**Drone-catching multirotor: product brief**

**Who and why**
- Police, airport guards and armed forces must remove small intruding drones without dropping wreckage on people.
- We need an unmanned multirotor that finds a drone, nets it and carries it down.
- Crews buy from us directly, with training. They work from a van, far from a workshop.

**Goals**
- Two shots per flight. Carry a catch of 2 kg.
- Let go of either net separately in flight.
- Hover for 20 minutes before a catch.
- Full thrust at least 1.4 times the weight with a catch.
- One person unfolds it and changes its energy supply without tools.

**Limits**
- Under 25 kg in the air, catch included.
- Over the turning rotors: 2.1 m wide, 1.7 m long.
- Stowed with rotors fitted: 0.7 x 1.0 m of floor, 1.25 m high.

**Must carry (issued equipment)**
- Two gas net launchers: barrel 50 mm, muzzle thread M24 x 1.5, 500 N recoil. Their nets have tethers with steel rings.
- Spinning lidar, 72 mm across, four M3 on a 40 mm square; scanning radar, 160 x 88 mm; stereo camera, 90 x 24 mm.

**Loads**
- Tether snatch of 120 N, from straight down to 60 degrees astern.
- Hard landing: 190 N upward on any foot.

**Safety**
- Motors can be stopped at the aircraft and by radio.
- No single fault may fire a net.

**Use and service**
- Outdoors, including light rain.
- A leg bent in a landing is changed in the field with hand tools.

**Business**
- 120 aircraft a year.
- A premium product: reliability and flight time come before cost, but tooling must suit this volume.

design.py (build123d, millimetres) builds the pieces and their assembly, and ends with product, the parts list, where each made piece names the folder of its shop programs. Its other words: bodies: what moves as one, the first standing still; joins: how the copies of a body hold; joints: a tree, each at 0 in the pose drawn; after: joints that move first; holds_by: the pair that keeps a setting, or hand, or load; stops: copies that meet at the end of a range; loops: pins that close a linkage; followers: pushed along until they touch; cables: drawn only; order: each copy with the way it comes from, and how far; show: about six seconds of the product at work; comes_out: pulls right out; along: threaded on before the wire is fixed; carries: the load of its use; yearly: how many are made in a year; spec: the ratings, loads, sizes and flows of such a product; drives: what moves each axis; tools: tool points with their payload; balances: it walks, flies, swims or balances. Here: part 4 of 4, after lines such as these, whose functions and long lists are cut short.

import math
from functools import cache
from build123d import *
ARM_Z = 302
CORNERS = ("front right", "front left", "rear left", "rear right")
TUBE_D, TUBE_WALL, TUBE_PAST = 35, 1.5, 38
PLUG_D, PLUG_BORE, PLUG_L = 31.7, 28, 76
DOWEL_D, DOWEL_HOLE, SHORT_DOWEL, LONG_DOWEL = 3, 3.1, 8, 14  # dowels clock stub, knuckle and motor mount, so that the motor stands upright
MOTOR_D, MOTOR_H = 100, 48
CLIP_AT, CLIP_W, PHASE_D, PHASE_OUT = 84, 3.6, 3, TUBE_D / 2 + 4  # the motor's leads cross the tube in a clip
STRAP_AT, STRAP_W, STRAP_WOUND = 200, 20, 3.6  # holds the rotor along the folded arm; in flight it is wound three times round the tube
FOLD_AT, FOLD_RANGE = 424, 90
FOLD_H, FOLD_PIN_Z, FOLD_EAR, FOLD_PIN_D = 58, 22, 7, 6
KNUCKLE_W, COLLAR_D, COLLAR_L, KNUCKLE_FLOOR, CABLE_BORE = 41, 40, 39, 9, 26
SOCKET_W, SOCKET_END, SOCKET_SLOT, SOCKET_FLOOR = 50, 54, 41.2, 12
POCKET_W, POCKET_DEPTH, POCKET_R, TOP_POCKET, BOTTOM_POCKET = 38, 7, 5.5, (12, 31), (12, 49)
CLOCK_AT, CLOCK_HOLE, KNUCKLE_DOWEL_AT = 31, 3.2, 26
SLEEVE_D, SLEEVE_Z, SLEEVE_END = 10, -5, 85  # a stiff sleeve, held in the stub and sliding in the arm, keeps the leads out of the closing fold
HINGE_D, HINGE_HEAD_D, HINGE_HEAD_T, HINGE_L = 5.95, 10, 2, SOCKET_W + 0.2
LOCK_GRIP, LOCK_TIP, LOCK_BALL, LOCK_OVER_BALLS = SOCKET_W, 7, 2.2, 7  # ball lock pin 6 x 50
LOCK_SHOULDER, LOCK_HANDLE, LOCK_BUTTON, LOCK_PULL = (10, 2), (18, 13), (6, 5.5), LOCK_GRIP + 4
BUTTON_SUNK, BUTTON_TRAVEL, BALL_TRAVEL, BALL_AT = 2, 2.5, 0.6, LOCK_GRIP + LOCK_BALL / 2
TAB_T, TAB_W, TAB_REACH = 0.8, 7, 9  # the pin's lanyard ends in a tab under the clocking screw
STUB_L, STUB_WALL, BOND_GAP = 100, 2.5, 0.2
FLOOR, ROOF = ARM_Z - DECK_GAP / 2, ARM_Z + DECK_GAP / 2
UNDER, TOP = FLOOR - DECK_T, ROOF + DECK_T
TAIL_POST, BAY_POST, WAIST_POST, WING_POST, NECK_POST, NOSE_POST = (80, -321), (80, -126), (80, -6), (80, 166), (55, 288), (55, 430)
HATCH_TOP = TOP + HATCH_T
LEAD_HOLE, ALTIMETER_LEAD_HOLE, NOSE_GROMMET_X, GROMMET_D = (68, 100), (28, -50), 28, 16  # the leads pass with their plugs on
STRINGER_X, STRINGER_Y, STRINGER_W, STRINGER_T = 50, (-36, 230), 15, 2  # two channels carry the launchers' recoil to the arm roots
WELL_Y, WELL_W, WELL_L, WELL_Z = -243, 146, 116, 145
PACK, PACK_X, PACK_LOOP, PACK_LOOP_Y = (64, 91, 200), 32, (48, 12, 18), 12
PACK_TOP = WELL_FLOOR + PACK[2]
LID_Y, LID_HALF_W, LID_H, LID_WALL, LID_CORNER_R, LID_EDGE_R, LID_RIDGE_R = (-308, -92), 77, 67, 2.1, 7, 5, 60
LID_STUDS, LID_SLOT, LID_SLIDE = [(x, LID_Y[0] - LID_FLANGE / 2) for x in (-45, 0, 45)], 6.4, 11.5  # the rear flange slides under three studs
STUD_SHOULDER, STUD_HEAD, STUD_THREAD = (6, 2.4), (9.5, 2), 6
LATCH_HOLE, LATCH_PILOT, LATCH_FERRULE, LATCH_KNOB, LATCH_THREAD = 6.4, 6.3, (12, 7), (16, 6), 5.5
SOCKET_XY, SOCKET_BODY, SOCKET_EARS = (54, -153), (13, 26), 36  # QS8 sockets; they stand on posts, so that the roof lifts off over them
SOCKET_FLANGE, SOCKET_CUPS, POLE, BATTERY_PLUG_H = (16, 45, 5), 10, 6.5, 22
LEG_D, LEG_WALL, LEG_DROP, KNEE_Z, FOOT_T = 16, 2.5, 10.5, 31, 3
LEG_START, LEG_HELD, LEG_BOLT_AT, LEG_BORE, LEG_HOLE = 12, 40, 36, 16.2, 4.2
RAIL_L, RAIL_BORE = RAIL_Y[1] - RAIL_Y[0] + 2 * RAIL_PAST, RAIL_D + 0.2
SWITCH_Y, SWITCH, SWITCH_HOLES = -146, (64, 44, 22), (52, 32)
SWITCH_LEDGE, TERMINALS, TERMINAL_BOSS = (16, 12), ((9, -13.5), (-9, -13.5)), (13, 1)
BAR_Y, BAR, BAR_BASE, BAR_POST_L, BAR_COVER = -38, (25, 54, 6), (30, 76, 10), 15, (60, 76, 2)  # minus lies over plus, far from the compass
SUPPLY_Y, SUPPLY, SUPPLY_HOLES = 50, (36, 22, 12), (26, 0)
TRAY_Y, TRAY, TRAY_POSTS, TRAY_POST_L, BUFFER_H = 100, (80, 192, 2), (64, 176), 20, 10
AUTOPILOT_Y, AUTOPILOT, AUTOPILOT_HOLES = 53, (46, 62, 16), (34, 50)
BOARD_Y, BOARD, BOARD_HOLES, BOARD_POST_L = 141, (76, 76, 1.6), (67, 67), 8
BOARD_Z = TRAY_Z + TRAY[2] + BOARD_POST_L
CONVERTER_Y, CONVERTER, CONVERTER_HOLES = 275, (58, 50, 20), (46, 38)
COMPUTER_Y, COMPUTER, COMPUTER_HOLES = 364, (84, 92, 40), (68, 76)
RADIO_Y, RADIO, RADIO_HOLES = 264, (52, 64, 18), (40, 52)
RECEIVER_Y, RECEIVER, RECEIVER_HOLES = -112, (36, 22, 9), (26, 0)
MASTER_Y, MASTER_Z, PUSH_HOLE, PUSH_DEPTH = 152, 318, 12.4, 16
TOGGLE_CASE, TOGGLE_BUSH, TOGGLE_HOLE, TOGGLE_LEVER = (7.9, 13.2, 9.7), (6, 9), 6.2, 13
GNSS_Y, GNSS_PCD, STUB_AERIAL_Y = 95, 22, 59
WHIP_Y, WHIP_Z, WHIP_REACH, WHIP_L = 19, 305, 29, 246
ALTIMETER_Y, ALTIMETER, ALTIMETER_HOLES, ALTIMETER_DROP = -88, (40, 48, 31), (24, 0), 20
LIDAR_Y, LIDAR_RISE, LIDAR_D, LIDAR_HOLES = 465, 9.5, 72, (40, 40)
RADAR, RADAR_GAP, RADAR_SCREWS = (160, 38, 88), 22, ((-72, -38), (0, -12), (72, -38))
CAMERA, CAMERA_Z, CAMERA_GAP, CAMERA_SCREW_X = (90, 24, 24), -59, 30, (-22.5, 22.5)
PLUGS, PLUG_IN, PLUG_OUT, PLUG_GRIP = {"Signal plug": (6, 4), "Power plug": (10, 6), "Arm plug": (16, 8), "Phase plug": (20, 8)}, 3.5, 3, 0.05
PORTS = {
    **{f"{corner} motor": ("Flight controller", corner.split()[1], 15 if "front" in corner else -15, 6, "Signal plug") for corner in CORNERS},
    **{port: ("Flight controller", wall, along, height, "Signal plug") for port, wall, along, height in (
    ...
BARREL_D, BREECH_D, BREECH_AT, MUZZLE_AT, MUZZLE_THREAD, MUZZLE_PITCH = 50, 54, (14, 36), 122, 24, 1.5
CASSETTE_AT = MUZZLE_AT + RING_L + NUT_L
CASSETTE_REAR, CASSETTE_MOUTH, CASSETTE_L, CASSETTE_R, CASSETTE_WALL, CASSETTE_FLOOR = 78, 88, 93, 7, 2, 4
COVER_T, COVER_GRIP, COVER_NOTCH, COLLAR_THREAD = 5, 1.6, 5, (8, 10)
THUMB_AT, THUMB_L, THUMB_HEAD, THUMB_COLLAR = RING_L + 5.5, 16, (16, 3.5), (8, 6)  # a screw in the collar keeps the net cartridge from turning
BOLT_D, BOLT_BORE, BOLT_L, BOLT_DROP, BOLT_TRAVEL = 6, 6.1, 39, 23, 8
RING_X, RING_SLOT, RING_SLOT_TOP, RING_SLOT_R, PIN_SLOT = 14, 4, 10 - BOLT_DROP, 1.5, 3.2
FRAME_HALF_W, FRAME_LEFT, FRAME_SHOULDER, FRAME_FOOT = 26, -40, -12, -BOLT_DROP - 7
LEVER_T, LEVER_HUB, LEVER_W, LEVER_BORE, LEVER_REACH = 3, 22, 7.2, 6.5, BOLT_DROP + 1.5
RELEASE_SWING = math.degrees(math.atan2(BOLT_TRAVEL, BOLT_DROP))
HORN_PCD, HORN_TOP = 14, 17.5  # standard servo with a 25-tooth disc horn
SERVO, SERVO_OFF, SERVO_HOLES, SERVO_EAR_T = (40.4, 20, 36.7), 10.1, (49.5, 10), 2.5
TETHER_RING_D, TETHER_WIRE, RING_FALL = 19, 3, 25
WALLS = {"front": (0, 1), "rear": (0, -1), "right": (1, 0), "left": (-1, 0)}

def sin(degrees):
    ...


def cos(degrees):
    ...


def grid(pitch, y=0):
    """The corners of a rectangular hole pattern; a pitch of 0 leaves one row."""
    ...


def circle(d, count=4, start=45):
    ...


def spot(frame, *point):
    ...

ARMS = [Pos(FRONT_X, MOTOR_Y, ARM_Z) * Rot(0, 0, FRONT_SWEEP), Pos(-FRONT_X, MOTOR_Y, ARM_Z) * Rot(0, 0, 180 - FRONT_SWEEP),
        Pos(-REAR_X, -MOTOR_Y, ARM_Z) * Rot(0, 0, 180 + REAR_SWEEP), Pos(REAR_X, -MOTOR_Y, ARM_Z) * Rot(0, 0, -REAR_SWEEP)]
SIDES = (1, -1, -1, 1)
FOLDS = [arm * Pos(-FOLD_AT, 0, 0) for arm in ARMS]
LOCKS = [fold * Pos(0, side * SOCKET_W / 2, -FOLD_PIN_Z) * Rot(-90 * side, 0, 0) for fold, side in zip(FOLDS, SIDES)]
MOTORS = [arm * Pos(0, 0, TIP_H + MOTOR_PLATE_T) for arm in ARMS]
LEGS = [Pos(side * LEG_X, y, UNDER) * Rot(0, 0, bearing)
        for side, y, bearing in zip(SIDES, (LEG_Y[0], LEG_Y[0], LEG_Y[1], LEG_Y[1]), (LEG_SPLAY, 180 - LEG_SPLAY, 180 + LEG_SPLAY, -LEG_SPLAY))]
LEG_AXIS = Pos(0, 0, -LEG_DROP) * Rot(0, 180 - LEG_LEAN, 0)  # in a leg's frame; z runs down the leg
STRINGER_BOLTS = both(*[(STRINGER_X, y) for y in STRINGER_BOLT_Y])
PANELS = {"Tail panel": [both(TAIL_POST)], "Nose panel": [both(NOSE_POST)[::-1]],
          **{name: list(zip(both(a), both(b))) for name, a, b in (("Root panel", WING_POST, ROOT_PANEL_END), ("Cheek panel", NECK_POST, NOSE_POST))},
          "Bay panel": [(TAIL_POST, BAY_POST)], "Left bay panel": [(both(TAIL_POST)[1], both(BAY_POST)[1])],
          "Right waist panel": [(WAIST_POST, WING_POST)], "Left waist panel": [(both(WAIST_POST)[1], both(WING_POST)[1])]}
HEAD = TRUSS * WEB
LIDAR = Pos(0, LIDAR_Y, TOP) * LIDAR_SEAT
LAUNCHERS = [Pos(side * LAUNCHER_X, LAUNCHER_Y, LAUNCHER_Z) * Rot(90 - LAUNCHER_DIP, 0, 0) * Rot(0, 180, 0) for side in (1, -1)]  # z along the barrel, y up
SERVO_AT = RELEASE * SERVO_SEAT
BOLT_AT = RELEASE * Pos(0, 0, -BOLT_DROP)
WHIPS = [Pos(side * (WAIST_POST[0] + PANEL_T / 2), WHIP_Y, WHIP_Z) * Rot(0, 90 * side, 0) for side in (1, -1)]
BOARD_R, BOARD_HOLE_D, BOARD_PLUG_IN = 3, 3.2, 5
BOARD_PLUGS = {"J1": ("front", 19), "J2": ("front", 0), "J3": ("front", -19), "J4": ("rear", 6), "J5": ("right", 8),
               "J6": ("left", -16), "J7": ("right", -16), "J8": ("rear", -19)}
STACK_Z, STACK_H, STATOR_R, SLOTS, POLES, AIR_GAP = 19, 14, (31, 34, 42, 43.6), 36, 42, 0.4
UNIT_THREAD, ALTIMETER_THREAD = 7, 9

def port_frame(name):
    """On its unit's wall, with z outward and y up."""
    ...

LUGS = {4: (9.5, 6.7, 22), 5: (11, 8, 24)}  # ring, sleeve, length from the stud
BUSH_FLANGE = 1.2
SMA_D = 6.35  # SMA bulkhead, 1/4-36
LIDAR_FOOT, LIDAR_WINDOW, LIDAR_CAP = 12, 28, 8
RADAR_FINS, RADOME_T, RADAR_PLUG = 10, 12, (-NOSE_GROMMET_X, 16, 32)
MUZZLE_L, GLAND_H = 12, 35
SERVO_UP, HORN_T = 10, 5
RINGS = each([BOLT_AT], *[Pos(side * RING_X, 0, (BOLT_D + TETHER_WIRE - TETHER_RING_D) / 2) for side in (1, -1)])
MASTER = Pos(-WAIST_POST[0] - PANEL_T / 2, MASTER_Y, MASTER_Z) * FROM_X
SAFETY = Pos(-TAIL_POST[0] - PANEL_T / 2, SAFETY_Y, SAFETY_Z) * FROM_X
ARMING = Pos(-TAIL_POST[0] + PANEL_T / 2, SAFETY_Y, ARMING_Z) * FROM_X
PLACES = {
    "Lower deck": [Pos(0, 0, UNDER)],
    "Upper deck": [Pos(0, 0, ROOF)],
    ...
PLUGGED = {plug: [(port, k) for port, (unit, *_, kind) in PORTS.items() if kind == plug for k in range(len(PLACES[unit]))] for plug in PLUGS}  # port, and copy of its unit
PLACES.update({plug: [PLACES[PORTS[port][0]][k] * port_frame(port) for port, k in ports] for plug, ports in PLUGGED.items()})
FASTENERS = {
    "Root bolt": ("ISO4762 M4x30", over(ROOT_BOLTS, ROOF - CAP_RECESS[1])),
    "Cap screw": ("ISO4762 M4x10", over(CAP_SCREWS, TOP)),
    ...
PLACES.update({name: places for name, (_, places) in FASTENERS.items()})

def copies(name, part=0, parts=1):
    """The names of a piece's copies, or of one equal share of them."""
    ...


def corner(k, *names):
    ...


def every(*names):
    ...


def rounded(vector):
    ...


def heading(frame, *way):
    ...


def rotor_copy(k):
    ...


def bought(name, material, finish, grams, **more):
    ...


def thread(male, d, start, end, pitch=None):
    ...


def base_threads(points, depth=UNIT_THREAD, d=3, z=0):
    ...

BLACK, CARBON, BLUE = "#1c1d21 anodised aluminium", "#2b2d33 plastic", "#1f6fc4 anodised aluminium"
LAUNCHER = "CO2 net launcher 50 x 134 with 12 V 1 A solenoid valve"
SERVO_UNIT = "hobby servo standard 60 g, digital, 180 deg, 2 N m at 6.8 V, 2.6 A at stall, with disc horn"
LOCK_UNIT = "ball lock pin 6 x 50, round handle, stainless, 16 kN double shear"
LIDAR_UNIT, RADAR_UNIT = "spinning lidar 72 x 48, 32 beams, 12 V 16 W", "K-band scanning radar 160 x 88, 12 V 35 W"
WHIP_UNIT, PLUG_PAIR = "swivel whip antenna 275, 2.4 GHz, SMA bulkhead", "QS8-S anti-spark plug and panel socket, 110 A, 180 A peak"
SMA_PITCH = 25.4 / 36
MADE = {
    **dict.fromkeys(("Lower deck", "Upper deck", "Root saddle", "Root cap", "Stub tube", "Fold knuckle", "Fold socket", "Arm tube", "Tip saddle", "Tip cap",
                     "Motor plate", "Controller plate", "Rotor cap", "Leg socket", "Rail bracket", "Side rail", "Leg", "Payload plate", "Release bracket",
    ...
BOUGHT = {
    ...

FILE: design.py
    "Battery plug": bought(PLUG_PAIR, "brass contacts in nylon", "black plastic", 16),
    "Power switch": bought("solid-state main switch 60 V 200 A with 150 A fuse, current sensor, insulated M5 terminals and two switched, fused taps", "aluminium", BLACK, 95,
                           threads=base_threads(grid(SWITCH_HOLES)) + base_threads(TERMINALS, -UNIT_THREAD, 5, SWITCH_LEDGE[1] + TERMINAL_BOSS[1])),
    "Autopilot supply": bought("DC/DC converter 20-60 V to 5.3 V 3 A, potted", "aluminium", BLACK, 20, threads=base_threads(grid(SUPPLY_HOLES))),
    "Converter": bought("DC/DC converter 36-60 V to 12 V 12 A, potted", "aluminium", "aluminium", 85, threads=base_threads(grid(CONVERTER_HOLES))),
    "Computer": bought("embedded computer 12 V 25 W with heat sink and fan", "aluminium", BLACK, 260, threads=base_threads(grid(COMPUTER_HOLES))),
    "Radio": bought("data radio module 2.4 GHz, 12 V 8 W", "aluminium", BLACK, 75, threads=base_threads(grid(RADIO_HOLES))),
    "Receiver": bought("control receiver 868 MHz, 5 V, with brass inserts", "ABS", "black plastic", 10, threads=base_threads(grid(RECEIVER_HOLES))),
    "Flight controller": bought("flight controller with gyroscopes, accelerometers, barometer and two supply inputs, 5 V 3 W", "aluminium", "#d9651e anodised aluminium", 65,
                                threads=base_threads(grid(AUTOPILOT_HOLES))),
    "Signal plug": bought("keyed latching crimp plug 6 x 4, 1 A a contact", "brass contacts in nylon", "white plastic", 0.2),
    "Power plug": bought("keyed latching crimp plug 10 x 6, 15 A", "brass contacts in nylon", "yellow plastic", 1),
    "Arm plug": bought("XT60 plug, 30 A, 60 A peak", "brass contacts in nylon", "red plastic", 3.5),
    "Phase plug": bought("MR60 three-pole plug, 30 A, 60 A peak", "brass contacts in nylon", "black plastic", 5),
    "Arm lug": bought("crimp ring terminal M4, 4-6 mm2, 48 A", "copper, tinned", "tin", 1.5),
    "Main lug": bought("crimp ring terminal M5, 10 mm2, 150 A peak", "copper, tinned", "tin", 3),
    "Tray post": bought("hexagon standoff M3 x 20, female-female, 5.5 across flats, brass", "brass", "brass", 3.5, threads=base_threads([(0, 0)], TRAY_POST_L)),
    "Board post": bought("hexagon standoff M3 x 8, female-female, 5.5 across flats, brass", "brass", "brass", 1.4, threads=base_threads([(0, 0)], BOARD_POST_L)),
    "Bus post": bought("hexagon standoff M3 x 15, female-female, 5.5 across flats, brass", "brass", "brass", 2.6, threads=base_threads([(0, 0)], BAR_POST_L)),
    "Bus spacer": bought("aluminium round spacer M3 x 15, plain, outside 6", "aluminium", "aluminium", 0.8),
    "Tray buffer": bought("silicone gel mount 10 x 10 M3, 1 N/mm, stud and tapped hole", "silicone", "black rubber", 2.5,
                          threads=[thread(True, 3, (0, 0, 0), (0, 0, -6)), thread(False, 3, (0, 0, BUFFER_H), (0, 0, BUFFER_H - 5))]),
    "Deck grommet": bought("rubber grommet for a 16 mm hole, 16 x 12, 2.5 mm panel", "rubber", "black rubber", 1.4, flexible=True),
    "Nose grommet": bought("rubber grommet for a 16 mm hole, 16 x 12, 2 mm panel", "rubber", "black rubber", 1.3, flexible=True),
    "Stub bush": bought("slit cable plug for tube dia. 35 x 2.5, gripping a 10 mm sleeve", "TPE", "black plastic", 3.5),
    "Lead clip": bought("cable tie 3.6 wide with a clip for three 3 mm leads", "PA6", "grey plastic", 1),
    "Rotor strap": bought("hook-and-loop strap 20 x 360, 1.2 thick, red", "PA6", "#c62f2f fabric", 4),
    **{name: bought("latching panel push switch 12 mm, 24 V 3 A, IP67", "stainless steel", colour, 7, threads=[thread(True, 12, (0, 0, 0), (0, 0, -10), 0.75)])
       for name, colour in (("Master switch", "stainless steel"), ("Safety switch", "red"))},
    "Arming switch": bought("toggle switch M6 with locking lever, on-off, 28 V 5 A, IP67", "brass and nylon", "nickel", 5,
                            threads=[thread(True, TOGGLE_BUSH[0], (0, 0, 0), (0, 0, TOGGLE_BUSH[1]), 0.75)]),
    "Toggle nut": bought("panel nut M6x0.75", "brass", "nickel", 0.4, threads=[thread(False, TOGGLE_BUSH[0], (0, 0, 0), (0, 0, 2), 0.75)]),
    "Switch nut": bought("panel nut M12x0.75", "brass", "nickel", 1, threads=[thread(False, 12, (0, 0, 0), (0, 0, 2.5), 0.75)]),
    "GNSS antenna": bought("helical GNSS antenna with receiver and compass, 5 V", "PC", "#1c1d21 plastic", 35, threads=base_threads(circle(GNSS_PCD, 3, 90), UNIT_THREAD + 1)),
    "Stub antenna": bought("stub antenna 868 MHz, SMA bulkhead", "brass in TPE", "#1c1d21 plastic", 7, threads=[thread(True, SMA_D, (0, 0, 0), (0, 0, -5), SMA_PITCH)]),
    "Whip base": bought(WHIP_UNIT, "brass", "#1c1d21 plastic", 12, threads=[thread(True, SMA_D, (0, 0, 0), (0, 0, -7), SMA_PITCH)]),
    "Whip": bought(WHIP_UNIT, "PC", "#1c1d21 plastic", 22),
    "Aerial nut": bought("SMA bulkhead nut 1/4-36", "brass", "brass", 0.4, threads=[thread(False, SMA_D, (0, 0, 0), (0, 0, 2), SMA_PITCH)]),
    "Status light": bought("panel status light 14 x 8, RGB LED, 5 V", "PC", "white plastic", 1),
    "Altimeter": bought("laser altimeter 5 V 1 W", "ABS", "grey plastic", 40, threads=base_threads(grid(ALTIMETER_HOLES), ALTIMETER_THREAD)),
    "Altimeter spacer": bought("aluminium round spacer M3 x 20, plain, outside 6", "aluminium", "aluminium", 1.1),
    "Camera spacer": bought("aluminium round spacer M3 x 30, plain, outside 6", "aluminium", "aluminium", 1.6),
    "Camera": bought("stereo depth camera 90 x 24, USB 5 V 2 W", "aluminium", "aluminium", 70, threads=base_threads([(x, 0) for x in CAMERA_SCREW_X], 9)),
    "Radar case": bought(RADAR_UNIT, "aluminium", "#8b8d94 paint", 520, threads=[thread(False, 4, (x, 0, z), (x, 10, z)) for x, z in RADAR_SCREWS]),
    "Radome": bought(RADAR_UNIT, "PC", "white plastic", 90),
    "Lidar body": bought(LIDAR_UNIT, "aluminium", "aluminium", 290, threads=base_threads(grid(LIDAR_HOLES))),
    "Lidar window": bought(LIDAR_UNIT, "PC", "#0c0c10 plastic", 25),
    "Launcher barrel": bought(LAUNCHER, "aluminium", BLACK, 250, threads=[thread(True, MUZZLE_THREAD, (0, 0, MUZZLE_AT), (0, 0, MUZZLE_AT + MUZZLE_L), MUZZLE_PITCH)]),
    "Launcher breech": bought(LAUNCHER, "aluminium", "aluminium", 85),
    "Launcher cap": bought(LAUNCHER, "PA6", "black plastic", 18),
    "Net cartridge": bought("capture net cartridge 3 x 3 m, packed, with elastic tether", "PA6", "black plastic", 170,
                            threads=[thread(True, MUZZLE_THREAD, (0, 0, 0), (0, 0, -MUZZLE_L - CASSETTE_FLOOR), MUZZLE_PITCH)]),
    "Servo case": bought(SERVO_UNIT, "PA6-GF30", "black plastic", 58),

    "Servo output": bought(SERVO_UNIT, "aluminium", "aluminium", 5, threads=base_threads(circle(HORN_PCD), -HORN_T, 3, HORN_TOP)),
    "Tether ring": bought("welded round ring 3 x 16, stainless", "stainless steel 304", "stainless steel", 3.3),
    "Foot": bought("ribbed rubber end plug for tube dia. 16 x 2.5", "rubber", "black rubber", 2),
    "Cup washer": bought("cup washer M5, anodised aluminium", "aluminium", BLUE, 1.1),
    "Lock pin": bought(LOCK_UNIT, "stainless steel 304", "stainless steel", 15),
    "Lock handle": bought(LOCK_UNIT, "PA6", "black plastic", 4),
    "Lock button": bought(LOCK_UNIT, "aluminium", BLUE, 0.4),
    "Lock ball": bought(LOCK_UNIT, "stainless steel 420", "stainless steel", 0.04),
    "Lanyard tab": bought("wire lanyard 1.2 x 150 with a loop and a tab for M3", "stainless steel 304", "stainless steel", 0.6),
    "Fold pad": {"bought": "FOOT 10x3", "finish": "black rubber"},
    **dict.fromkeys(("Knuckle dowel", "Tip dowel"), {"bought": f"ISO2338 {DOWEL_D}x{SHORT_DOWEL}", "finish": "stainless steel"}),
    **dict.fromkeys(("Root dowel", "Drive pin"), {"bought": f"ISO2338 {DOWEL_D}x{LONG_DOWEL}", "finish": "stainless steel"}),
    "Lid screw": bought("captive panel screw M4 with knurled knob 16, spring and bond-on ferrule", "aluminium and steel", BLACK, 6,
                        threads=[thread(True, 4, (0, 0, -LID_WALL), (0, 0, -LID_WALL - LATCH_THREAD))]),
    "Lid stud": bought("low-head shoulder screw 6 x 2.4, M3", "stainless steel 303", "stainless steel", 1.8, threads=[thread(True, 3, (0, 0, 0), (0, 0, -STUD_THREAD))]),
    "Cartridge screw": bought("knurled thumb screw M4 x 16, with collar, head 16 x 9.5, brass-tipped", "steel", "blackened steel", 9,
                              threads=[thread(True, 4, (0, 0, 0), (0, 0, -THUMB_L))]),
    **{name: {"bought": standard, "finish": "brass" if name == "Saddle insert" else "stainless steel"} for name, (standard, _) in FASTENERS.items()},
}

RING_BODIES = ("right ring", "left ring")
STATOR_PARTS = ("Motor base", "Motor stator", "Motor winding", "Motor outer ring")
BELL_PARTS = ("Motor bell", "Motor magnets", "Motor shaft", "Motor keeper", "Motor inner ring")
ARM_PARTS = ("Fold socket", "Hinge pin", "Hinge washer", "Hinge screw", "Cup washer", "Pinch bolt", "Pinch nut", "Clocking screw", "Arm tube", "Tube plug",
             "Lead clip", "Rotor strap", "Tip saddle", "Tip cap", "Motor plate", "Controller plate", "Speed controller", "Plate screw", "Tip screw", "Motor screw",
             "Controller screw", "Lanyard tab", "Fold pad", "Tip dowel", *STATOR_PARTS)


def cable(d, finish, *points):
    """A cable through corners, each rounded to at least a little over three diameters, and up to eight where there is room; a corner is a point on the frame, or (body, point)."""
    stops = [(p[0], Vector(p[1])) if isinstance(p, tuple) and isinstance(p[0], str) else ("frame", Vector(p)) for p in points]
    through = [(*stops[0], (stops[1][1] - stops[0][1]).normalized())]
    for (_, a), (body, b), (_, c) in zip(stops, stops[1:], stops[2:]):
        into, out = (b - a).normalized(), (c - b).normalized()
        half = into.get_angle(out) / 2
        r = max(3.25 * d, min(8 * d, 0.45 * min((b - a).length, (c - b).length) * cos(half) / max(sin(half), 0.01)))
        reach = r * sin(half) / cos(half)
        if half > 1:
            through += [(body, b - into * reach, into), (body, b + (out - into).normalized() * (r / cos(half) - r), (into + out).normalized())]
        through.append((body, b + out * reach, out))
    through.append((*stops[-1], (stops[-1][1] - stops[-2][1]).normalized()))
    return {"d": d, "finish": finish, "through": [[body, rounded(point), rounded(way)] for body, point, way in through]}


def plug(name, out=0, k=0, across=0):
    """Where a lead leaves the plug on copy k of a unit, or a socket of the board, or so far beyond."""
    if name in PORTS:
        return spot(PLACES[PORTS[name][0]][k] * port_frame(name), across, 0, PLUG_OUT + out)
    edge, along = BOARD_PLUGS[name]
    (dx, dy), out = WALLS[edge], out or -BOARD_PLUG_IN
    return Vector(dx * (BOARD[0] / 2 + out) or along, BOARD_Y + (dy * (BOARD[1] / 2 + out) or along), BOARD_Z + BOARD[2] + 2.5)


def plugs_of(*units, k=0):
    return [f"{kind}-{n}" for kind, ports in PLUGGED.items() for n, (port, copy) in enumerate(ports, 1) if PORTS[port][0] in units and copy == k]


def lug_mouth(name, k, m):
    return spot(PLACES[name][k], LUGS[m][2], 0, LUGS[m][1] / 2 - 0.5)


RED, DARK, SIGNAL = "red rubber", "black rubber", "#3a3a3e rubber"
SIGNAL_LANE, TIP_LOOP = 45.5, 53
SLACK_AT, SLACK_R, SLACK_PITCH, SLACK_TURNS = 290, 11, 60, 3  # the leads lie loosely wound in the arm, and pay out as it folds
STUB_MOUTH = -KNUCKLE_FLOOR - STUB_L - BUSH_FLANGE
INNER_WAY, OUTER_WAY, WAY_LOW, WAY_HIGH = 19, 25, 308, 311.5  # small leads pass beside the bus bars, between the plus and the minus lugs


def arm_cables(k):
    """An arm's loom is threaded through its stub with its lugs and plugs on, and is plugged into the controller when the arm is hung."""
    arm, fold, side, body, front = ARMS[k], FOLDS[k], SIDES[k], f"{CORNERS[k]} arm", k < 2

    def through_fold(y, z):
        return [spot(fold, STUB_MOUTH + 25, y, z), spot(fold, -COLLAR_L, y, z + SLEEVE_Z), spot(fold, 0, y, z + SLEEVE_Z),
                *[(body, spot(fold, x, y, z + SLEEVE_Z)) for x in (2 * SOCKET_FLOOR, SLEEVE_END)]]

    def through_arm(lane, y, z, end):
        origin, out, phase, last = spot(fold, 0, y, z), Vector(heading(arm, 1, 0, 0)), math.degrees(math.atan2(z, y)), spot(arm.inverse(), *end)
        slack = [(n * SLACK_PITCH / 4 - SLACK_AT, SLACK_R * cos(phase + 90 * n), SLACK_R * sin(phase + 90 * n)) for n in range(4 * SLACK_TURNS + 1)]
        route = [(slack[0][0] - 30, y, z + SLEEVE_Z), *slack, (slack[-1][0] + 30, last.Y, 2 * z), (0, last.Y, -4), (TIP_LOOP, last.Y, -4), (TIP_LOOP, last.Y, last.Z), last]
        return [origin + out * ((side * lane - origin.X) / out.X), *through_fold(y, z), *[(body, spot(arm, *p)) for p in route]]

    leads = [cable(SLEEVE_D, "black plastic", spot(fold, STUB_MOUTH, 0, 0), *through_fold(0, 0))]
    for bar, finish, way in ((0, RED, -1), (1, DARK, 1)):
        mouth, lane = lug_mouth("Arm lug", 4 * bar + 2 * front + (side < 0), 4), STRINGER_X + 2 * (not front)
        run = [(side * lane, mouth.Y, mouth.Z), *[(side * lane, y, FLOOR + 9.5 + 2.1 * way) for y in (40, 180)]] if front else [mouth + (side * 6, 0, 0)]
        leads.append(cable(4, finish, mouth, *run, *through_arm(lane, 0, 2.1 * way, plug("motor power", 0, k, 3.6 * way))))
    pin = plug(f"{CORNERS[k]} motor")
    leads.append(cable(2.5, SIGNAL, pin, (side * SIGNAL_LANE, pin.Y, pin.Z), *through_arm(SIGNAL_LANE, 2.7 * side, 0, plug("throttle", 0, k))))
    for n in (-1, 0, 1):
        x, y, start = -CLIP_AT + 1.1 * PHASE_D * n, 4 * n, spot(arm.inverse(), *plug("phases", 0, k, 6 * n))
        ring = -math.sqrt((MOTOR_D / 2) ** 2 - y ** 2)
        route = (start, (x + 6, start.Y, start.Z), (x, PHASE_OUT, -12), (x, PHASE_OUT, 12), (x + 6, y, 36.5), (ring, y, 36.5))
        leads.append(cable(PHASE_D, DARK, *[(body, spot(arm, *p)) for p in route]))
    neck, under_socket = side * (SOCKET_W / 2 + 1), -FOLD_H / 2 - 6
    lanyard = ((CLOCK_AT, side * TAB_REACH, POCKET_DEPTH - FOLD_H / 2 - TAB_T), (CLOCK_AT, side * TAB_REACH, under_socket), (CLOCK_AT, 2.4 * neck, under_socket),
               (0, 2.4 * neck, under_socket - 4), (0, neck, under_socket - 4))
    return [*leads, cable(1.2, "stainless steel", *[(body, spot(fold, *p)) for p in lanyard], (f"{CORNERS[k]} pin", spot(fold, 0, neck, -FOLD_PIN_Z - LOCK_SHOULDER[0] / 2)))]


def battery_cables():
    """The sockets face opposite ways, so that the front link joins the left pack's plus to the right pack's minus."""
    leads = []
    for side in (1, -1):
        for finish, offset in ((RED, -side * POLE), (DARK, side * POLE)):
            x, y, top = side * SOCKET_XY[0], SOCKET_XY[1] + offset, TOP + 49 + offset * 0.6
            start = Vector(side * (PACK_X + 12), WELL_Y + 28 - offset, PACK_TOP)
            leads.append(cable(6, finish, start, (start.X, start.Y, top), (x, y, top), (x, y, ROOF + SOCKET_FLANGE[2] + BATTERY_PLUG_H)))
    (x, y), cups, wall = SOCKET_XY, ROOF - SOCKET_CUPS, SWITCH_Y + SWITCH[1] / 2
    plus, minus, right, left = (lug_mouth("Main lug", k, 5) for k in range(4))
    return leads + [
        cable(6, RED, (-x, y + POLE, cups), (-x, y + POLE, cups - 20), (x, y + POLE, cups - 20), (x, y + POLE, cups)),
        *[cable(6, finish, (side * x, y - POLE, cups), (side * x, end.Y, end.Z), end) for side, finish, end in ((1, RED, right), (-1, DARK, left))],
        *[cable(6, finish, (0, wall, FLOOR + height), (0, wall + 14, FLOOR + height), end - (0, 14, 0), end) for finish, height, end in ((RED, 6, plus), (DARK, 13, minus))]]


def launcher_cables():
    leads = []
    for side, launcher, socket, ring, body in zip((1, -1), LAUNCHERS, ("J7", "J6"), RINGS, RING_BODIES):
        x, y, start, middle = side * LEAD_HOLE[0], LEAD_HOLE[1] + 2, plug(socket), sum(BREECH_AT) / 2
        for finish, apart in ((RED, 1), (DARK, -1)):
            leads.append(cable(1.8, finish, start + (0, apart, 0), (x + side * apart, start.Y + apart, start.Z), (x + side * apart, y, FLOOR + 20),
                               (x + side * apart, y, UNDER - 10), *[spot(launcher, -side * apart, GLAND_H + out, middle) for out in (14, 0)]))
        notch, mouth = COVER_NOTCH - CASSETTE_MOUTH / 2 + 1, CASSETTE_AT + CASSETTE_L
        leads.append(cable(2, "#e0c060 fabric", spot(launcher, 0, notch, mouth - COVER_T), spot(launcher, 0, notch, mouth + 10), spot(launcher, 0, notch - 24, mouth + 6),
                           (side * RING_X, 215, 78), (side * 8, 70, 135), (body, spot(ring, 0, 0, -TETHER_RING_D / 2 - TETHER_WIRE / 2))))
    (x, y), start, tail = LEAD_HOLE, plug("J5"), spot(SERVO_AT, SERVO_OFF - SERVO[0] / 2, 0, -22)
    return leads + [cable(3, SIGNAL, start, (x + 6, start.Y, start.Z), (x + 6, y - 7, start.Z), (x, y - 3, FLOOR + 16), (x, y - 3, UNDER - 14),
                          (x - 2, tail.Y, UNDER - 28), (x - 28, tail.Y, tail.Z), tail)]


def avionics_cables():
    low, high, gap = plug("companion").Z, ROOF - 5, NOSE_POST[1] + 22
    lidar, camera = spot(LIDAR, LIDAR_D / 2 + 12, 0, LIDAR_FOOT / 2), spot(HEAD, CAMERA[0] / 2, CAMERA_GAP + CAMERA[1] / 2, CAMERA_Z)
    arming, altimeter, supply, tap = plug("J8"), plug("altimeter"), plug("supply out"), plug("autopilot tap")
    safety, toggle, master = spot(SAFETY, 0, 5, 3 - PUSH_DEPTH), spot(ARMING, 0, TOGGLE_CASE[1] / 2, 2 - TOGGLE_CASE[2]), spot(MASTER, 0, 0, -PUSH_DEPTH)
    aerial = Vector(12, RECEIVER_Y + RECEIVER[1] / 2, plug("receiver").Z)

    def way(x, z, *ys):
        return [(x, y, z) for y in ys or (BAR_Y - 42, BAR_Y + 32)]

    return [
        cable(5, DARK, plug("tap"), plug("converter in")),
        cable(3, DARK, tap, (tap.X, 4, tap.Z), plug("supply in", 12), plug("supply in")),
        cable(2.5, DARK, supply, (supply.X, 122, supply.Z), (supply.X, 122, low), plug("first supply")),
        cable(5, DARK, plug("converter out"), plug("converter out", 18), plug("J1", 28), plug("J1")),
        cable(5, DARK, plug("J2"), plug("J2", 24), (0, 226, ARM_Z), plug("computer supply")),
        cable(3, DARK, plug("J3"), plug("radio supply")),
        cable(3, SIGNAL, plug("J4"), plug("payload")),
        cable(2, SIGNAL, master, master + (8, 0, 0), *way(master.X + 8, 296, 132, 80), *way(-OUTER_WAY, 301, 60, -90), plug("master", 13), plug("master")),
        cable(2, SIGNAL, safety, (safety.X - 2, -200, safety.Z), plug("stop", 35), plug("stop")),
        cable(2.5, SIGNAL, arming, plug("J8", 8), *way(-32, arming.Z, 86, 14), *way(-OUTER_WAY, WAY_LOW, -6, -90), (-OUTER_WAY, -183, toggle.Z), (toggle.X, -183, toggle.Z), toggle),
        cable(2.5, SIGNAL, plug("companion"), (12, 204, low), (10, 226, ARM_Z), plug("autopilot")),
        cable(2, SIGNAL, plug("radio data"), plug("radio data", 8), plug("network", 8), plug("network")),
        cable(2, SIGNAL, plug("receiver"), plug("receiver", 6), *way(-INNER_WAY, WAY_HIGH), plug("control", 9), plug("control")),
        cable(2, SIGNAL, plug("sense"), plug("sense", 13), *way(INNER_WAY, WAY_LOW, -90, -2), plug("battery", 9), plug("battery")),
        # both leads to the hatch lie in a loop, so that it can be lifted and laid aside
        cable(1.2, DARK, aerial, aerial + (0, 9, 0), *way(INNER_WAY, WAY_HIGH, -80, -12), *[(x, y, high) for x, y in ((28, 14), (28, 80), (14, 80), (14, STUB_AERIAL_Y), (0, STUB_AERIAL_Y))],
              (0, STUB_AERIAL_Y, HATCH_TOP - 5)),
        cable(2, DARK, (0, GNSS_Y, HATCH_TOP), *[(x, y, ROOF - 2) for x, y in ((0, GNSS_Y), (-14, 80), (-14, 35), (-29, 35), (-29, 99))],
              plug("position", 12), plug("position")),
        cable(2, SIGNAL, altimeter, (altimeter.X, ALTIMETER_LEAD_HOLE[1], altimeter.Z), *[(*ALTIMETER_LEAD_HOLE, z) for z in (UNDER - 14, WAY_LOW)],
              (OUTER_WAY, -6, WAY_LOW), plug("height", 9), plug("height")),
        cable(2, SIGNAL, plug("light"), plug("light", 9), *way(-INNER_WAY, WAY_LOW, -2, -180), (-74, -180, ARM_Z), (-74, -302, ARM_Z), (0, -302, ARM_Z),
              spot(PLACES["Status light"][0], 0, 0, -6)),
        *[cable(2.5, DARK, (side * RADIO[0] / 2, RADIO_Y - 18, ROOF - 6), (side * 40, RADIO_Y - 18, ROOF - 6), (side * 44, 60, ROOF - 6),
                (side * 60, WHIP_Y, WHIP_Z), spot(base, 0, 0, -7))
          for side, base in zip((1, -1), WHIPS)],
        cable(5.5, DARK, lidar, (128, 476, lidar.Z), (146, 478, 308), (104, gap, 280), (NOSE_GROMMET_X, gap, plug("lidar").Z), plug("lidar")),
        cable(3.5, DARK, camera, (136, 492, camera.Z - 8), (134, 482, 277), (92, gap - 4, 277), (NOSE_GROMMET_X, gap - 4, plug("camera").Z), plug("camera")),
        cable(6, DARK, spot(HEAD, *RADAR_PLUG), plug("radar"))]


def put(names, way=(0, 0, 1), travel=80):
    return {"put": [names] if isinstance(names, str) else names, "from": list(way), "travel": travel}


def fit(names, way=(0, 0, 1), travel=None):
    """Steps that bring copies in along a direction of their own; those that come the same way share a step."""
    steps = {}
    for name in names:
        piece, _, number = name.rpartition("-")
        length = travel or 6 + float(FASTENERS[piece][0].partition("x")[2] or 6)
        steps.setdefault((*heading(PLACES[piece][int(number) - 1], *way), length), []).append(name)
    return [put(some, key[:3], key[3]) for key, some in steps.items()]


def group(name, first, steps, way, travel):
    return [{"group": name, "steps": [{"put": [first] if isinstance(first, str) else first}, *steps]}, put("@" + name, way, travel)]


UP, DOWN = (0, 0, 1), (0, 0, -1)


def lock_works(k):
    """The moving parts of a ball lock pin, each with its travel: the button's spindle lets both balls sink."""
    return {f"{CORNERS[k]} {part}": travel for part, travel in (("button", BUTTON_TRAVEL), ("outer ball", BALL_TRAVEL), ("inner ball", BALL_TRAVEL))}


def arm_order(k):
    name, out, up = CORNERS[k], heading(ARMS[k], 1, 0, 0), heading(ARMS[k], 0, 0, 1)
    inner_plug, outer_plug = corner(k, "Tube plug")
    mount = group(f"{name} motor", corner(k, "Motor plate"), [put(corner(k, "Tip saddle"), DOWN, 20), *fit(corner(k, "Plate screw")), put(corner(k, "Tip dowel"), DOWN, 30),
                                                              put(corner(k, *STATOR_PARTS, *BELL_PARTS), UP, 20), *fit(corner(k, "Motor screw"))], up, 30)
    controller = group(f"{name} controller", corner(k, "Speed controller"), [put(corner(k, "Controller plate"), UP, 10), *fit(corner(k, "Controller screw"))], DOWN, 20)
    steps = [*fit([inner_plug], DOWN, PLUG_L + 5), *fit([outer_plug], UP, PLUG_L + 5), *fit(corner(k, "Fold socket"), (-1, 0, 0), 50),
             *fit(corner(k, "Fold pad"), DOWN, 35), *fit(corner(k, "Lanyard tab"), UP, 10), *fit(corner(k, "Clocking screw")),
             *fit(corner(k, "Cup washer"), UP, 10), *fit(corner(k, "Pinch bolt")), *fit(corner(k, "Pinch nut")),
             *fit(corner(k, "Rotor strap"), UP, STRAP_AT + TUBE_PAST + STRAP_W),
             *fit(corner(k, "Lead clip"), (1, 0, 0), CLIP_AT + TUBE_PAST + 10), *mount, put(corner(k, "Tip cap"), DOWN, 30), *controller, *fit(corner(k, "Tip screw"))]
    return [*group(f"{name} arm", corner(k, "Arm tube"), steps, out, 30), {"put": corner(k, "Hinge pin"), "path": [heading(FOLDS[k], 0, -HINGE_L - 2, 0), [0, 0, 30]]},
            *fit(corner(k, "Hinge washer")), *fit(corner(k, "Hinge screw")),
            put(corner(k, "Lock pin", "Lock handle", "Lock button", "Lock ball"), heading(LOCKS[k], *UP), LOCK_GRIP + LOCK_TIP + 5),  # with its button pressed
            *fit(plugs_of("Speed controller", k=k), UP, 8)]


def launcher_order(k):
    def own(*names):
        return [copy for name in names for copy in copies(name, k, 2)]

    steps = [*fit(own("Saddle insert")), *fit(own("Saddle nut")),
             put(own("Launcher barrel", "Launcher breech", "Launcher cap"), heading(LAUNCHERS[k], *DOWN), 110), *fit(own("Saddle bolt")),
             *fit(own("Cassette collar"), UP, 20), *fit(own("Net cassette"), UP, 10), *fit(own("Cassette screw")), *fit(own("Net cartridge"), UP, 110),
             *fit(own("Cassette cover"), UP, 10), *fit(own("Cartridge screw"), UP, THUMB_L)]
    return group(f"launcher {k + 1}", own("Launcher saddle"), steps, DOWN, 20)


def assembly_order():
    forward = heading(HEAD, 0, 1, 0)
    rails, stubs, whips, legs = [], [], [], []
    for k in range(2):
        rails += group(f"rail {k + 1}", copies("Rail bracket", k, 2), fit(copies("Side rail", k, 2), UP, RAIL_L + 10) + fit(copies("Rail screw", k, 2)), DOWN, 25)
        whips += [*fit(copies("Whip base", k, 2), UP, 12), put(copies("Whip", k, 2), heading(PLACES["Whip"][k], *UP), 10)]
    for k, name in enumerate(CORNERS):
        stubs += group(f"{name} stub", corner(k, "Fold knuckle"),
                       [*fit(corner(k, "Stub tube"), UP, 45), put(corner(k, "Knuckle dowel"), DOWN, 12), *fit(corner(k, "Stub bush"), DOWN, 12)], UP, 60)
        legs += group(f"{name} leg", corner(k, "Leg"), [put(corner(k, "Foot"), DOWN, 15)], heading(LEGS[k] * LEG_AXIS, *UP), LEG_HELD + 5)
    for name, out in (("Leg washer", 3), ("Leg bolt", 32)):
        for k, (copy, place) in enumerate(zip(every(name), PLACES[name])):
            legs.append({"put": [copy], "path": [heading(place, 0, 0, out), heading(LEGS[4 * k // len(PLACES[name])] * LEG_AXIS, 0, 0, 120)]})
    well = [*fit(every("Well end sill"), (0, -1, 0), 15), *fit(every("Well side sill"), (0, -1, 0), 15),
            put(every("Well end panel"), UP, 15), put(every("Well side panel"), UP, 130),
            *fit(every("Well corner"), (0, -1, -1), 15), *fit(every("Well hanger", "Well side hanger"), (0, 1, 0), 15), put(every("Well end liner", "Well side liner"), UP, 130)]
    tray = [put(every("Flight controller", "Board post"), UP, 10), *fit(every("Autopilot screw") + copies("Board screw", 0, 2)),
            *fit(plugs_of("Flight controller"), UP, 8), put(every("Payload board"), UP, 20), *fit(copies("Board screw", 1, 2))]
    head = [put(every("Radar case", "Radome"), forward, 30), *fit(every("Radar screw")),
            put(every("Camera spacer"), forward, 70), put(every("Camera"), forward, 40), *fit(every("Camera screw"))]
    release = [put(every("Tether ring"), DOWN, 25), put(every("Tether bolt"), (1, 0, 0), 2 * FRAME_HALF_W), put(every("Drive pin"), (0, -1, 0), 20),
               *fit(every("Servo case", "Servo output"), DOWN, 25), *fit(every("Servo screw")), *fit(every("Release lever"), UP, 10), *fit(every("Lever screw")),
               put(every("Release bracket"), (1, 0, 0), 20), *fit(every("Tie screw"))]
    module = [put(every("Payload post"), UP, 10), *fit(every("Payload screw")), *group("release", "Release frame-1", release, DOWN, 20),
              *fit(every("Release screw")), *launcher_order(0), *launcher_order(1), *fit(every("Saddle screw"))]
    roof = [*fit(every("Clinch nut", "Lid nut")), put(every("Lid stud"), UP, 10),
            put(every("Radio", "Receiver"), DOWN, 10), *fit(every("Radio screw")), *fit(plugs_of("Radio", "Receiver"), UP, 8)]
    bars = []
    for k in range(2):
        bars += [put(copies("Bus base", k, 2), UP, 60), put(copies("Bus bar", k, 2), UP, 50), *fit(copies("Bar screw", k, 2)),
                 put(copies("Arm lug", k, 2) + [f"Main lug-{k + 1}"], UP, 50), *fit(copies("Arm lug screw", k, 2) + [f"Main lug screw-{k + 1}"]),
                 *([put(every("Bus spacer"), UP, 30)] if k == 0 else [put(every("Bus post"), UP, 30), *fit(every("Base screw"))])]
    stringer_screws = every("Stringer screw")
    hatch = [put(every("GNSS antenna", "Stub antenna"), UP, 10), *fit(every("Antenna screw")), *fit(copies("Aerial nut")[2:], UP, 8)]
    return [
        # The lower deck with its fittings, the battery well and the sensor head
        {"put": ["Lower deck-1"]}, put(every("Deck grommet", "Root saddle", "Stringer"), UP, 10), *fit(every("Root screw")), put(every("Root dowel"), UP, 30),
        *fit(stringer_screws[:len(STRINGER_BOLTS)]), *fit(every("Stringer nut")),
        put(every("Leg socket"), DOWN, 20), put(every("Leg brace", "Leg doubler"), UP, 30), *fit(every("Leg screw", "Brace bolt")), *rails, *fit(every("Bracket screw")),
        put(every("Deck post"), UP, 10), *fit(copies("Post screw", 0, 2) + every("Socket post screw")),
        *group("well", "Well floor-1", well, DOWN, 30), *fit(every("Well bolt", "Well side screw")), *fit(every("Well nut", "Well side nut")),
        *group("sensor head", "Sensor truss-1", head, (0, 1, 0), 60), *fit(every("Truss bolt")), *fit(every("Truss nut")),
        # The stubs with their looms, then all the power wiring, while the roof is off
        *stubs, put(every("Root cap"), UP, 30), *fit(every("Root bolt")),
        put(every("Power switch", "Converter", "Autopilot supply", "Computer", "Tray post"), UP, 70), *fit(every("Unit screw")),
        *fit(plugs_of("Power switch", "Converter", "Autopilot supply", "Computer"), UP, 8), *bars, put(every("Bus cover"), UP, 10), *fit(every("Cover screw")),
        put(every("Battery socket"), UP, 20), *fit(every("Socket screw")), put(copies("Main lug", 1, 2), UP, 50), *fit(copies("Main lug screw", 1, 2)),
        # What hangs under the deck
        put(every("Altimeter spacer"), DOWN, 10), put(every("Altimeter"), DOWN, 10), *fit(every("Altimeter screw")), *fit(plugs_of("Altimeter"), UP, 8),
        *group("launcher module", "Payload plate-1", module, DOWN, 40), *fit(stringer_screws[len(STRINGER_BOLTS):]),
        # Avionics, walls and the upper deck
        put(every("Tray buffer"), UP, 40), *group("tray", "Avionics tray-1", tray, UP, 40), *fit(every("Tray screw")),
        put(every(*PANELS), UP, 70), *fit(every("Nose grommet", "Status light"), UP, 10),
        *fit(every("Master switch", "Safety switch"), UP, 22), *fit(every("Switch nut"), UP, 16),
        *fit(every("Arming switch"), DOWN, 24), *fit(every("Toggle nut"), UP, 24), *whips, *fit(copies("Aerial nut")[:2], UP, 8),
        *group("upper deck", "Upper deck-1", roof, UP, 40), *fit(every("Cap screw", "Brace screw") + copies("Post screw", 1, 2)),
        *group("lidar", "Lidar wedge-1", fit(every("Lidar body", "Lidar window"), UP, 10) + fit(every("Lidar screw")), UP, 20), *fit(every("Wedge screw")),
        # Legs and arms
        *legs, *fit(every("Leg nut")), *[step for k in range(4) for step in arm_order(k)],
        # Batteries, covers and, last, the rotors
        put("Battery-1", UP, 200), put("Battery-2", UP, 200), put(every("Battery plug"), UP, 20),
        {"group": "lid", "steps": [{"put": ["Battery lid-1"]}, put(every("Battery pad"), DOWN, 30)]}, {"put": ["@lid"], "path": [[0, LID_SLIDE, 0], [0, 0, 70]]},
        put(every("Lid screw"), UP, 12),
        *group("hatch", "Hatch-1", hatch, UP, 20), {"put": ["Nose hatch-1"], "path": [[0, -15, 5], [0, 0, 70]]}, *fit(every("Hatch screw")),
        put([rotor_copy(k) for k in range(4)], UP, 20), put(every("Rotor cap"), UP, 10), *fit(every("Rotor screw"))]


def all_corners(joint, value):
    return {f"{name} {joint}": value for name in CORNERS}


def buttons(pressed):
    return {joint: travel * pressed for k in range(4) for joint, travel in lock_works(k).items()}


def spin(turns):
    return {f"{name} rotor": 360 * turns * (-1) ** k for k, name in enumerate(CORNERS)}


THRUST, CATCH_KG = 85, 2
RECOIL, SNATCH, LANDING = 500, 120, 190  # newtons, estimated: a shot, the catch falling into its tether, one foot at 4 g
BOLT_POINTS = [rounded(spot(BOLT_AT, side * RING_X, 0, BOLT_D / 2)) for side in (1, -1)]

product = {
    "name": "Net-capture quadcopter",
    "yearly": 120,
    "balances": True,
    "pieces": {**{name: {"folder": name.lower().replace(" ", "_"), **piece} for name, piece in MADE.items()}, **BOUGHT},
    "bodies": {
        "frame": ["Lower deck-1"],
        **{f"{name} arm": corner(k, *ARM_PARTS) + plugs_of("Speed controller", k=k) for k, name in enumerate(CORNERS)},
        **{f"{name} bell": [*corner(k, *BELL_PARTS, "Rotor cap", "Rotor screw"), rotor_copy(k)] for k, name in enumerate(CORNERS)},
        **{f"{name} pin": corner(k, "Lock pin", "Lock handle") for k, name in enumerate(CORNERS)},
        **{body: [copy] for k in range(4) for body, copy in zip(lock_works(k), corner(k, "Lock button", "Lock ball"))},
        "lever": every("Servo output", "Release lever", "Lever screw"),
        "bolt": every("Tether bolt", "Drive pin"),
        **{body: [ring] for body, ring in zip(RING_BODIES, every("Tether ring"))},
    },
    "joins": [
        *[[f"Stub tube-{k + 1}", f"Fold knuckle-{k + 1}", "glue"] for k in range(4)],
        *[[f"Stub tube-{k + 1}", half, "clamp"] for k in range(4) for half in corner(k, "Root saddle", "Root cap")],
        *[[f"Arm tube-{k + 1}", half, "clamp"] for k in range(4) for half in corner(k, "Fold socket", "Lead clip", "Rotor strap", "Tip saddle", "Tip cap")],
        *[[f"Arm tube-{k + 1}", sleeve, "glue"] for k in range(4) for sleeve in corner(k, "Tube plug")],
        *[[f"Stub tube-{k + 1}", f"Stub bush-{k + 1}", "press"] for k in range(4)],
        *[[f"{part}-{n}", f"{pin}-{k + 1}", "press"] for k in range(4)
          for part, n, pin in (("Root saddle", 2 * k + 1, "Root dowel"), ("Fold knuckle", k + 1, "Knuckle dowel"), ("Tip saddle", 2 * k + 2, "Tip dowel"))],
        *[[f"Fold socket-{k + 1}", pad, "glue"] for k in range(4) for pad in corner(k, "Fold pad")],
        *[[*corner(k, "Lock pin", "Lock handle"), "press"] for k in range(4)],
        ["Tether bolt-1", "Drive pin-1", "press"],
        *[[f"Leg-{k + 1}", f"Foot-{k + 1}", "press"] for k in range(4)],
        *[[f"Launcher saddle-{k + 1}", f"Launcher barrel-{k + 1}", "clamp"] for k in range(2)],
        *[[f"Launcher saddle-{k + 1}", insert, "press"] for k in range(2) for insert in copies("Saddle insert", k, 2)],  # knurled, and set hot
        *[[f"Net cassette-{k + 1}", f"Cassette cover-{k + 1}", "press"] for k in range(2)],
        *[["Upper deck-1", nut, "press"] for nut in every("Clinch nut", "Lid nut")],  # the sheet flows into their undercut
        *[["Lower deck-1", ring, "snap"] for ring in every("Deck grommet")],
        *[["Nose panel-1", ring, "snap"] for ring in every("Nose grommet")],
        *[["Battery lid-1", pad, "glue"] for pad in every("Battery pad")],
        *[["Battery lid-1", screw, "glue"] for screw in every("Lid screw")],  # only the ferrule is fast, and the screw turns in it
        *[["Well floor-1", sill, "glue"] for sill in every("Well end sill", "Well side sill")],
        *[[f"Well end panel-{k}", f"{part}-{k}", "glue"] for k in (1, 2) for part in ("Well end sill", "Well hanger")],
        *[[f"Well end panel-{k + 1}", strip, "glue"] for k in range(2) for strip in copies("Well end liner", k, 2)],
        *[[f"Well side panel-{k}", f"{part}-{k}", "glue"] for k in (1, 2) for part in ("Well side sill", "Well side hanger", "Well side liner")],
        *[[f"Well corner-{k + 1}", wall, "glue"] for k, (end, side) in enumerate(((1, 2), (2, 1), (1, 1), (2, 2)))
          for wall in (f"Well end panel-{end}", f"Well side panel-{side}")],
        *[[f"{PORTS[port][0]}-{k + 1}", f"{kind}-{n}", "press"] for kind, ports in PLUGGED.items() for n, (port, k) in enumerate(ports, 1)],  # they latch
        ["Tail panel-1", "Status light-1", "glue"],
    ],
    # Before all four arms are raised, each rotor is turned to lie along its arm.
    "joints": [
        *[joint for k, name in enumerate(CORNERS) for joint in (
            {"name": f"{name} fold", "type": "hinge", "on": "frame", "moves": f"{name} arm", "at": rounded(spot(FOLDS[k], 0, 0, FOLD_PIN_Z)),
             "axis": heading(FOLDS[k], 0, -1, 0), "range": [0, FOLD_RANGE], "after": {f"{name} lock": LOCK_PULL},
             "holds_by": [f"Lock pin-{k + 1}", f"Fold knuckle-{k + 1}"]},
            {"name": f"{name} lock", "type": "slide", "on": f"{name} arm", "moves": f"{name} pin", "at": rounded(PLACES["Lock pin"][k].position),
             "axis": heading(PLACES["Lock pin"][k], *UP), "range": [0, LOCK_PULL], "comes_out": True, "after": lock_works(k),
             "holds_by": [corner(k, "Lock ball")[0], f"Fold socket-{k + 1}"]},
            *[{"name": body, "type": "slide", "on": f"{name} pin", "moves": body, "at": rounded(place.position), "axis": heading(place, *way), "range": [0, travel]}
              for (body, travel), place, way in zip(lock_works(k).items(), [PLACES["Lock button"][k], *PLACES["Lock ball"][2 * k:]], (DOWN, (-1, 0, 0), (-1, 0, 0)))],
            {"name": f"{name} rotor", "type": "hinge", "on": f"{name} arm", "moves": f"{name} bell", "at": rounded(spot(MOTORS[k], 0, 0, STACK_Z)), "axis": [0, 0, 1]})],
        {"name": "release", "type": "hinge", "on": "frame", "moves": "lever", "at": rounded(spot(SERVO_AT, 0, 0, SERVO_UP)), "axis": [0, -1, 0],
         "range": [-RELEASE_SWING, RELEASE_SWING]},
        {"name": "bolt", "type": "slide", "on": "frame", "moves": "bolt", "at": rounded(BOLT_AT.position), "axis": [1, 0, 0], "range": [-BOLT_TRAVEL, BOLT_TRAVEL]},
        # A ring hangs on the bolt until that is drawn, and then falls out of its slot. It also swings there
        *[{"name": body, "type": "slide", "on": "frame", "moves": body, "at": rounded(ring.position), "axis": [0, 0, -1], "range": [0, RING_FALL], "comes_out": True}
          for body, ring in zip(RING_BODIES, RINGS)],
    ],
    "followers": [{"joint": body, "between": [ring, "Tether bolt-1"], "toward": 1} for body, ring in zip(RING_BODIES, every("Tether ring"))],
    "loops": [{"between": ["lever", "bolt"], "type": "slot", "along": [0, 0, 1], "at": rounded(spot(SERVO_AT, 0, BOLT_DROP, HORN_TOP + LEVER_T / 2)), "axis": [0, 1, 0]}],
    "stops": [*[{"joint": f"{name} fold", "at": at, "between": [piece, f"Fold knuckle-{k + 1}"]}
                for k, name in enumerate(CORNERS) for at, piece in ((0, corner(k, "Fold pad")[0]), (FOLD_RANGE, f"Fold socket-{k + 1}"))],
              *[{"joint": "bolt", "at": side * BOLT_TRAVEL, "between": ["Drive pin-1", "Release frame-1"]} for side in (1, -1)]],
    "drives": [
        *[{"joint": f"{name} rotor", "by": [f"Motor stator-{k + 1}", f"Motor magnets-{k + 1}"], "rated": 2.5, "peak": 3.2, "speed": 24000, "brake": False}
          for k, name in enumerate(CORNERS)],
        {"joint": "release", "by": ["Servo case-1", "Servo output-1"], "rated": 0.7, "peak": 2, "speed": 375, "brake": False},
    ],
    "tools": [{"on": "Tether bolt-1", "at": BOLT_POINTS[0], "payload_kg": CATCH_KG}],
    "carries": [{"on": ["Tether ring-1"], "newtons": 10 * CATCH_KG}],
    # Motor rail: two 6S 30 Ah packs in series, 44.4 V, 59 A in hover and 140 A at most; QS8-S plugs, and 8 AWG to the bus bars. Plus and minus run as a pair.
    #   Both poles pass the main switch, which has the 150 A fuse, and whose sensor lead tells the flight controller the packs' volts and amps.
    #   Each motor (35 A at most): its 80 A controller, with an XT60 on two 12 AWG leads from the bars, a signal lead, and an MR60 on three phase leads.
    #   The motors have no encoders and no brakes: the controllers read back-EMF and brake electrically.
    # Master switch: on the main switch's own input, fed from the packs. It turns off the motor rail and both taps, and with them everything aboard.
    # Stop: the safety switch, on the main switch's stop input, cuts all four motors and leaves the taps live. The radio's kill channel stops them from afar.
    #   Both switches close to turn off, so a broken lead stops nothing in flight; neither depends on the converter or the payload board.
    # 5.3 V rail, 3 A: the autopilot supply, on a 1 A tap of its own, to the flight controller's first input. The controller feeds receiver, GNSS with compass,
    #   altimeter and status light, 1 A in all, and takes 0.6 A itself; each of its two supply inputs has two contacts a pole.
    # 12 V rail, 12 A: the converter on the 5 A tap, to J1 of the payload board. Nothing that keeps the aircraft up needs it, and each branch has its fuse:
    #   F1, 10 A: J2, computer with its fan, which feeds and reads lidar, radar and camera, 6.5 A. F3, 1.5 A: J3, radio, 0.7 A.
    #   F4, 2.5 A: U1, 6.8 V 3 A, for the release servo alone on J5, 2.6 A at stall. F5, 1.5 A: U2, 5 V 2 A, the flight controller's second input on J4.
    #   F2, 3 A: the arming switch on J8, then Q3, which the pilot arms by radio, then the launcher valves on J6 and J7, 1 A each, fired by Q1 and Q2.
    "cables": [*[lead for k in range(4) for lead in arm_cables(k)], *battery_cables(), *launcher_cables(), *avionics_cables()],
    "order": assembly_order(),
    "show": [
        {"move": buttons(1), "seconds": 0.1},
        {"move": all_corners("lock", LOCK_PULL), "seconds": 0.3},
        {"move": all_corners("fold", 60), "seconds": 0.9},
        {"move": all_corners("fold", 0), "seconds": 0.9},
        {"move": all_corners("lock", 0), "seconds": 0.3},
        {"move": buttons(0), "seconds": 0.1},
        {"move": spin(3), "seconds": 1.5, "steady": True},
        {"move": {**spin(4), "release": RELEASE_SWING}, "seconds": 0.5, "steady": True},
        {"move": spin(5), "seconds": 0.5, "steady": True},
        {"move": {**spin(6), "release": -RELEASE_SWING}, "seconds": 0.5, "steady": True},
        {"move": spin(7), "seconds": 0.5, "steady": True},
    ],
    "spec": {
        "grams": 19700,
        "volts": 44.4,
        "watts": 2600,
        "run_hours": 0.41,
        "loads": [*[{"on": f"Motor plate-{k + 1}", "newtons": THRUST, "way": [0, 0, 1], "at": rounded(MOTORS[k].position)} for k in range(4)],
                  {"on": "Cassette collar-1", "newtons": RECOIL, "way": heading(LAUNCHERS[0], *DOWN), "at": rounded(spot(LAUNCHERS[0], 0, 0, MUZZLE_AT))},
                  *[{"on": "Tether bolt-1", "newtons": SNATCH, "way": rounded((0, sin(lean), -cos(lean))), "at": at} for at, lean in zip(BOLT_POINTS, (0, -60))],
                  *[{"on": f"Leg-{k + 1}", "newtons": LANDING, "way": [0, 0, 1], "at": rounded(spot(PLACES["Foot"][k], 0, 0, FOOT_T))} for k in (0, 3)]],
    },
}
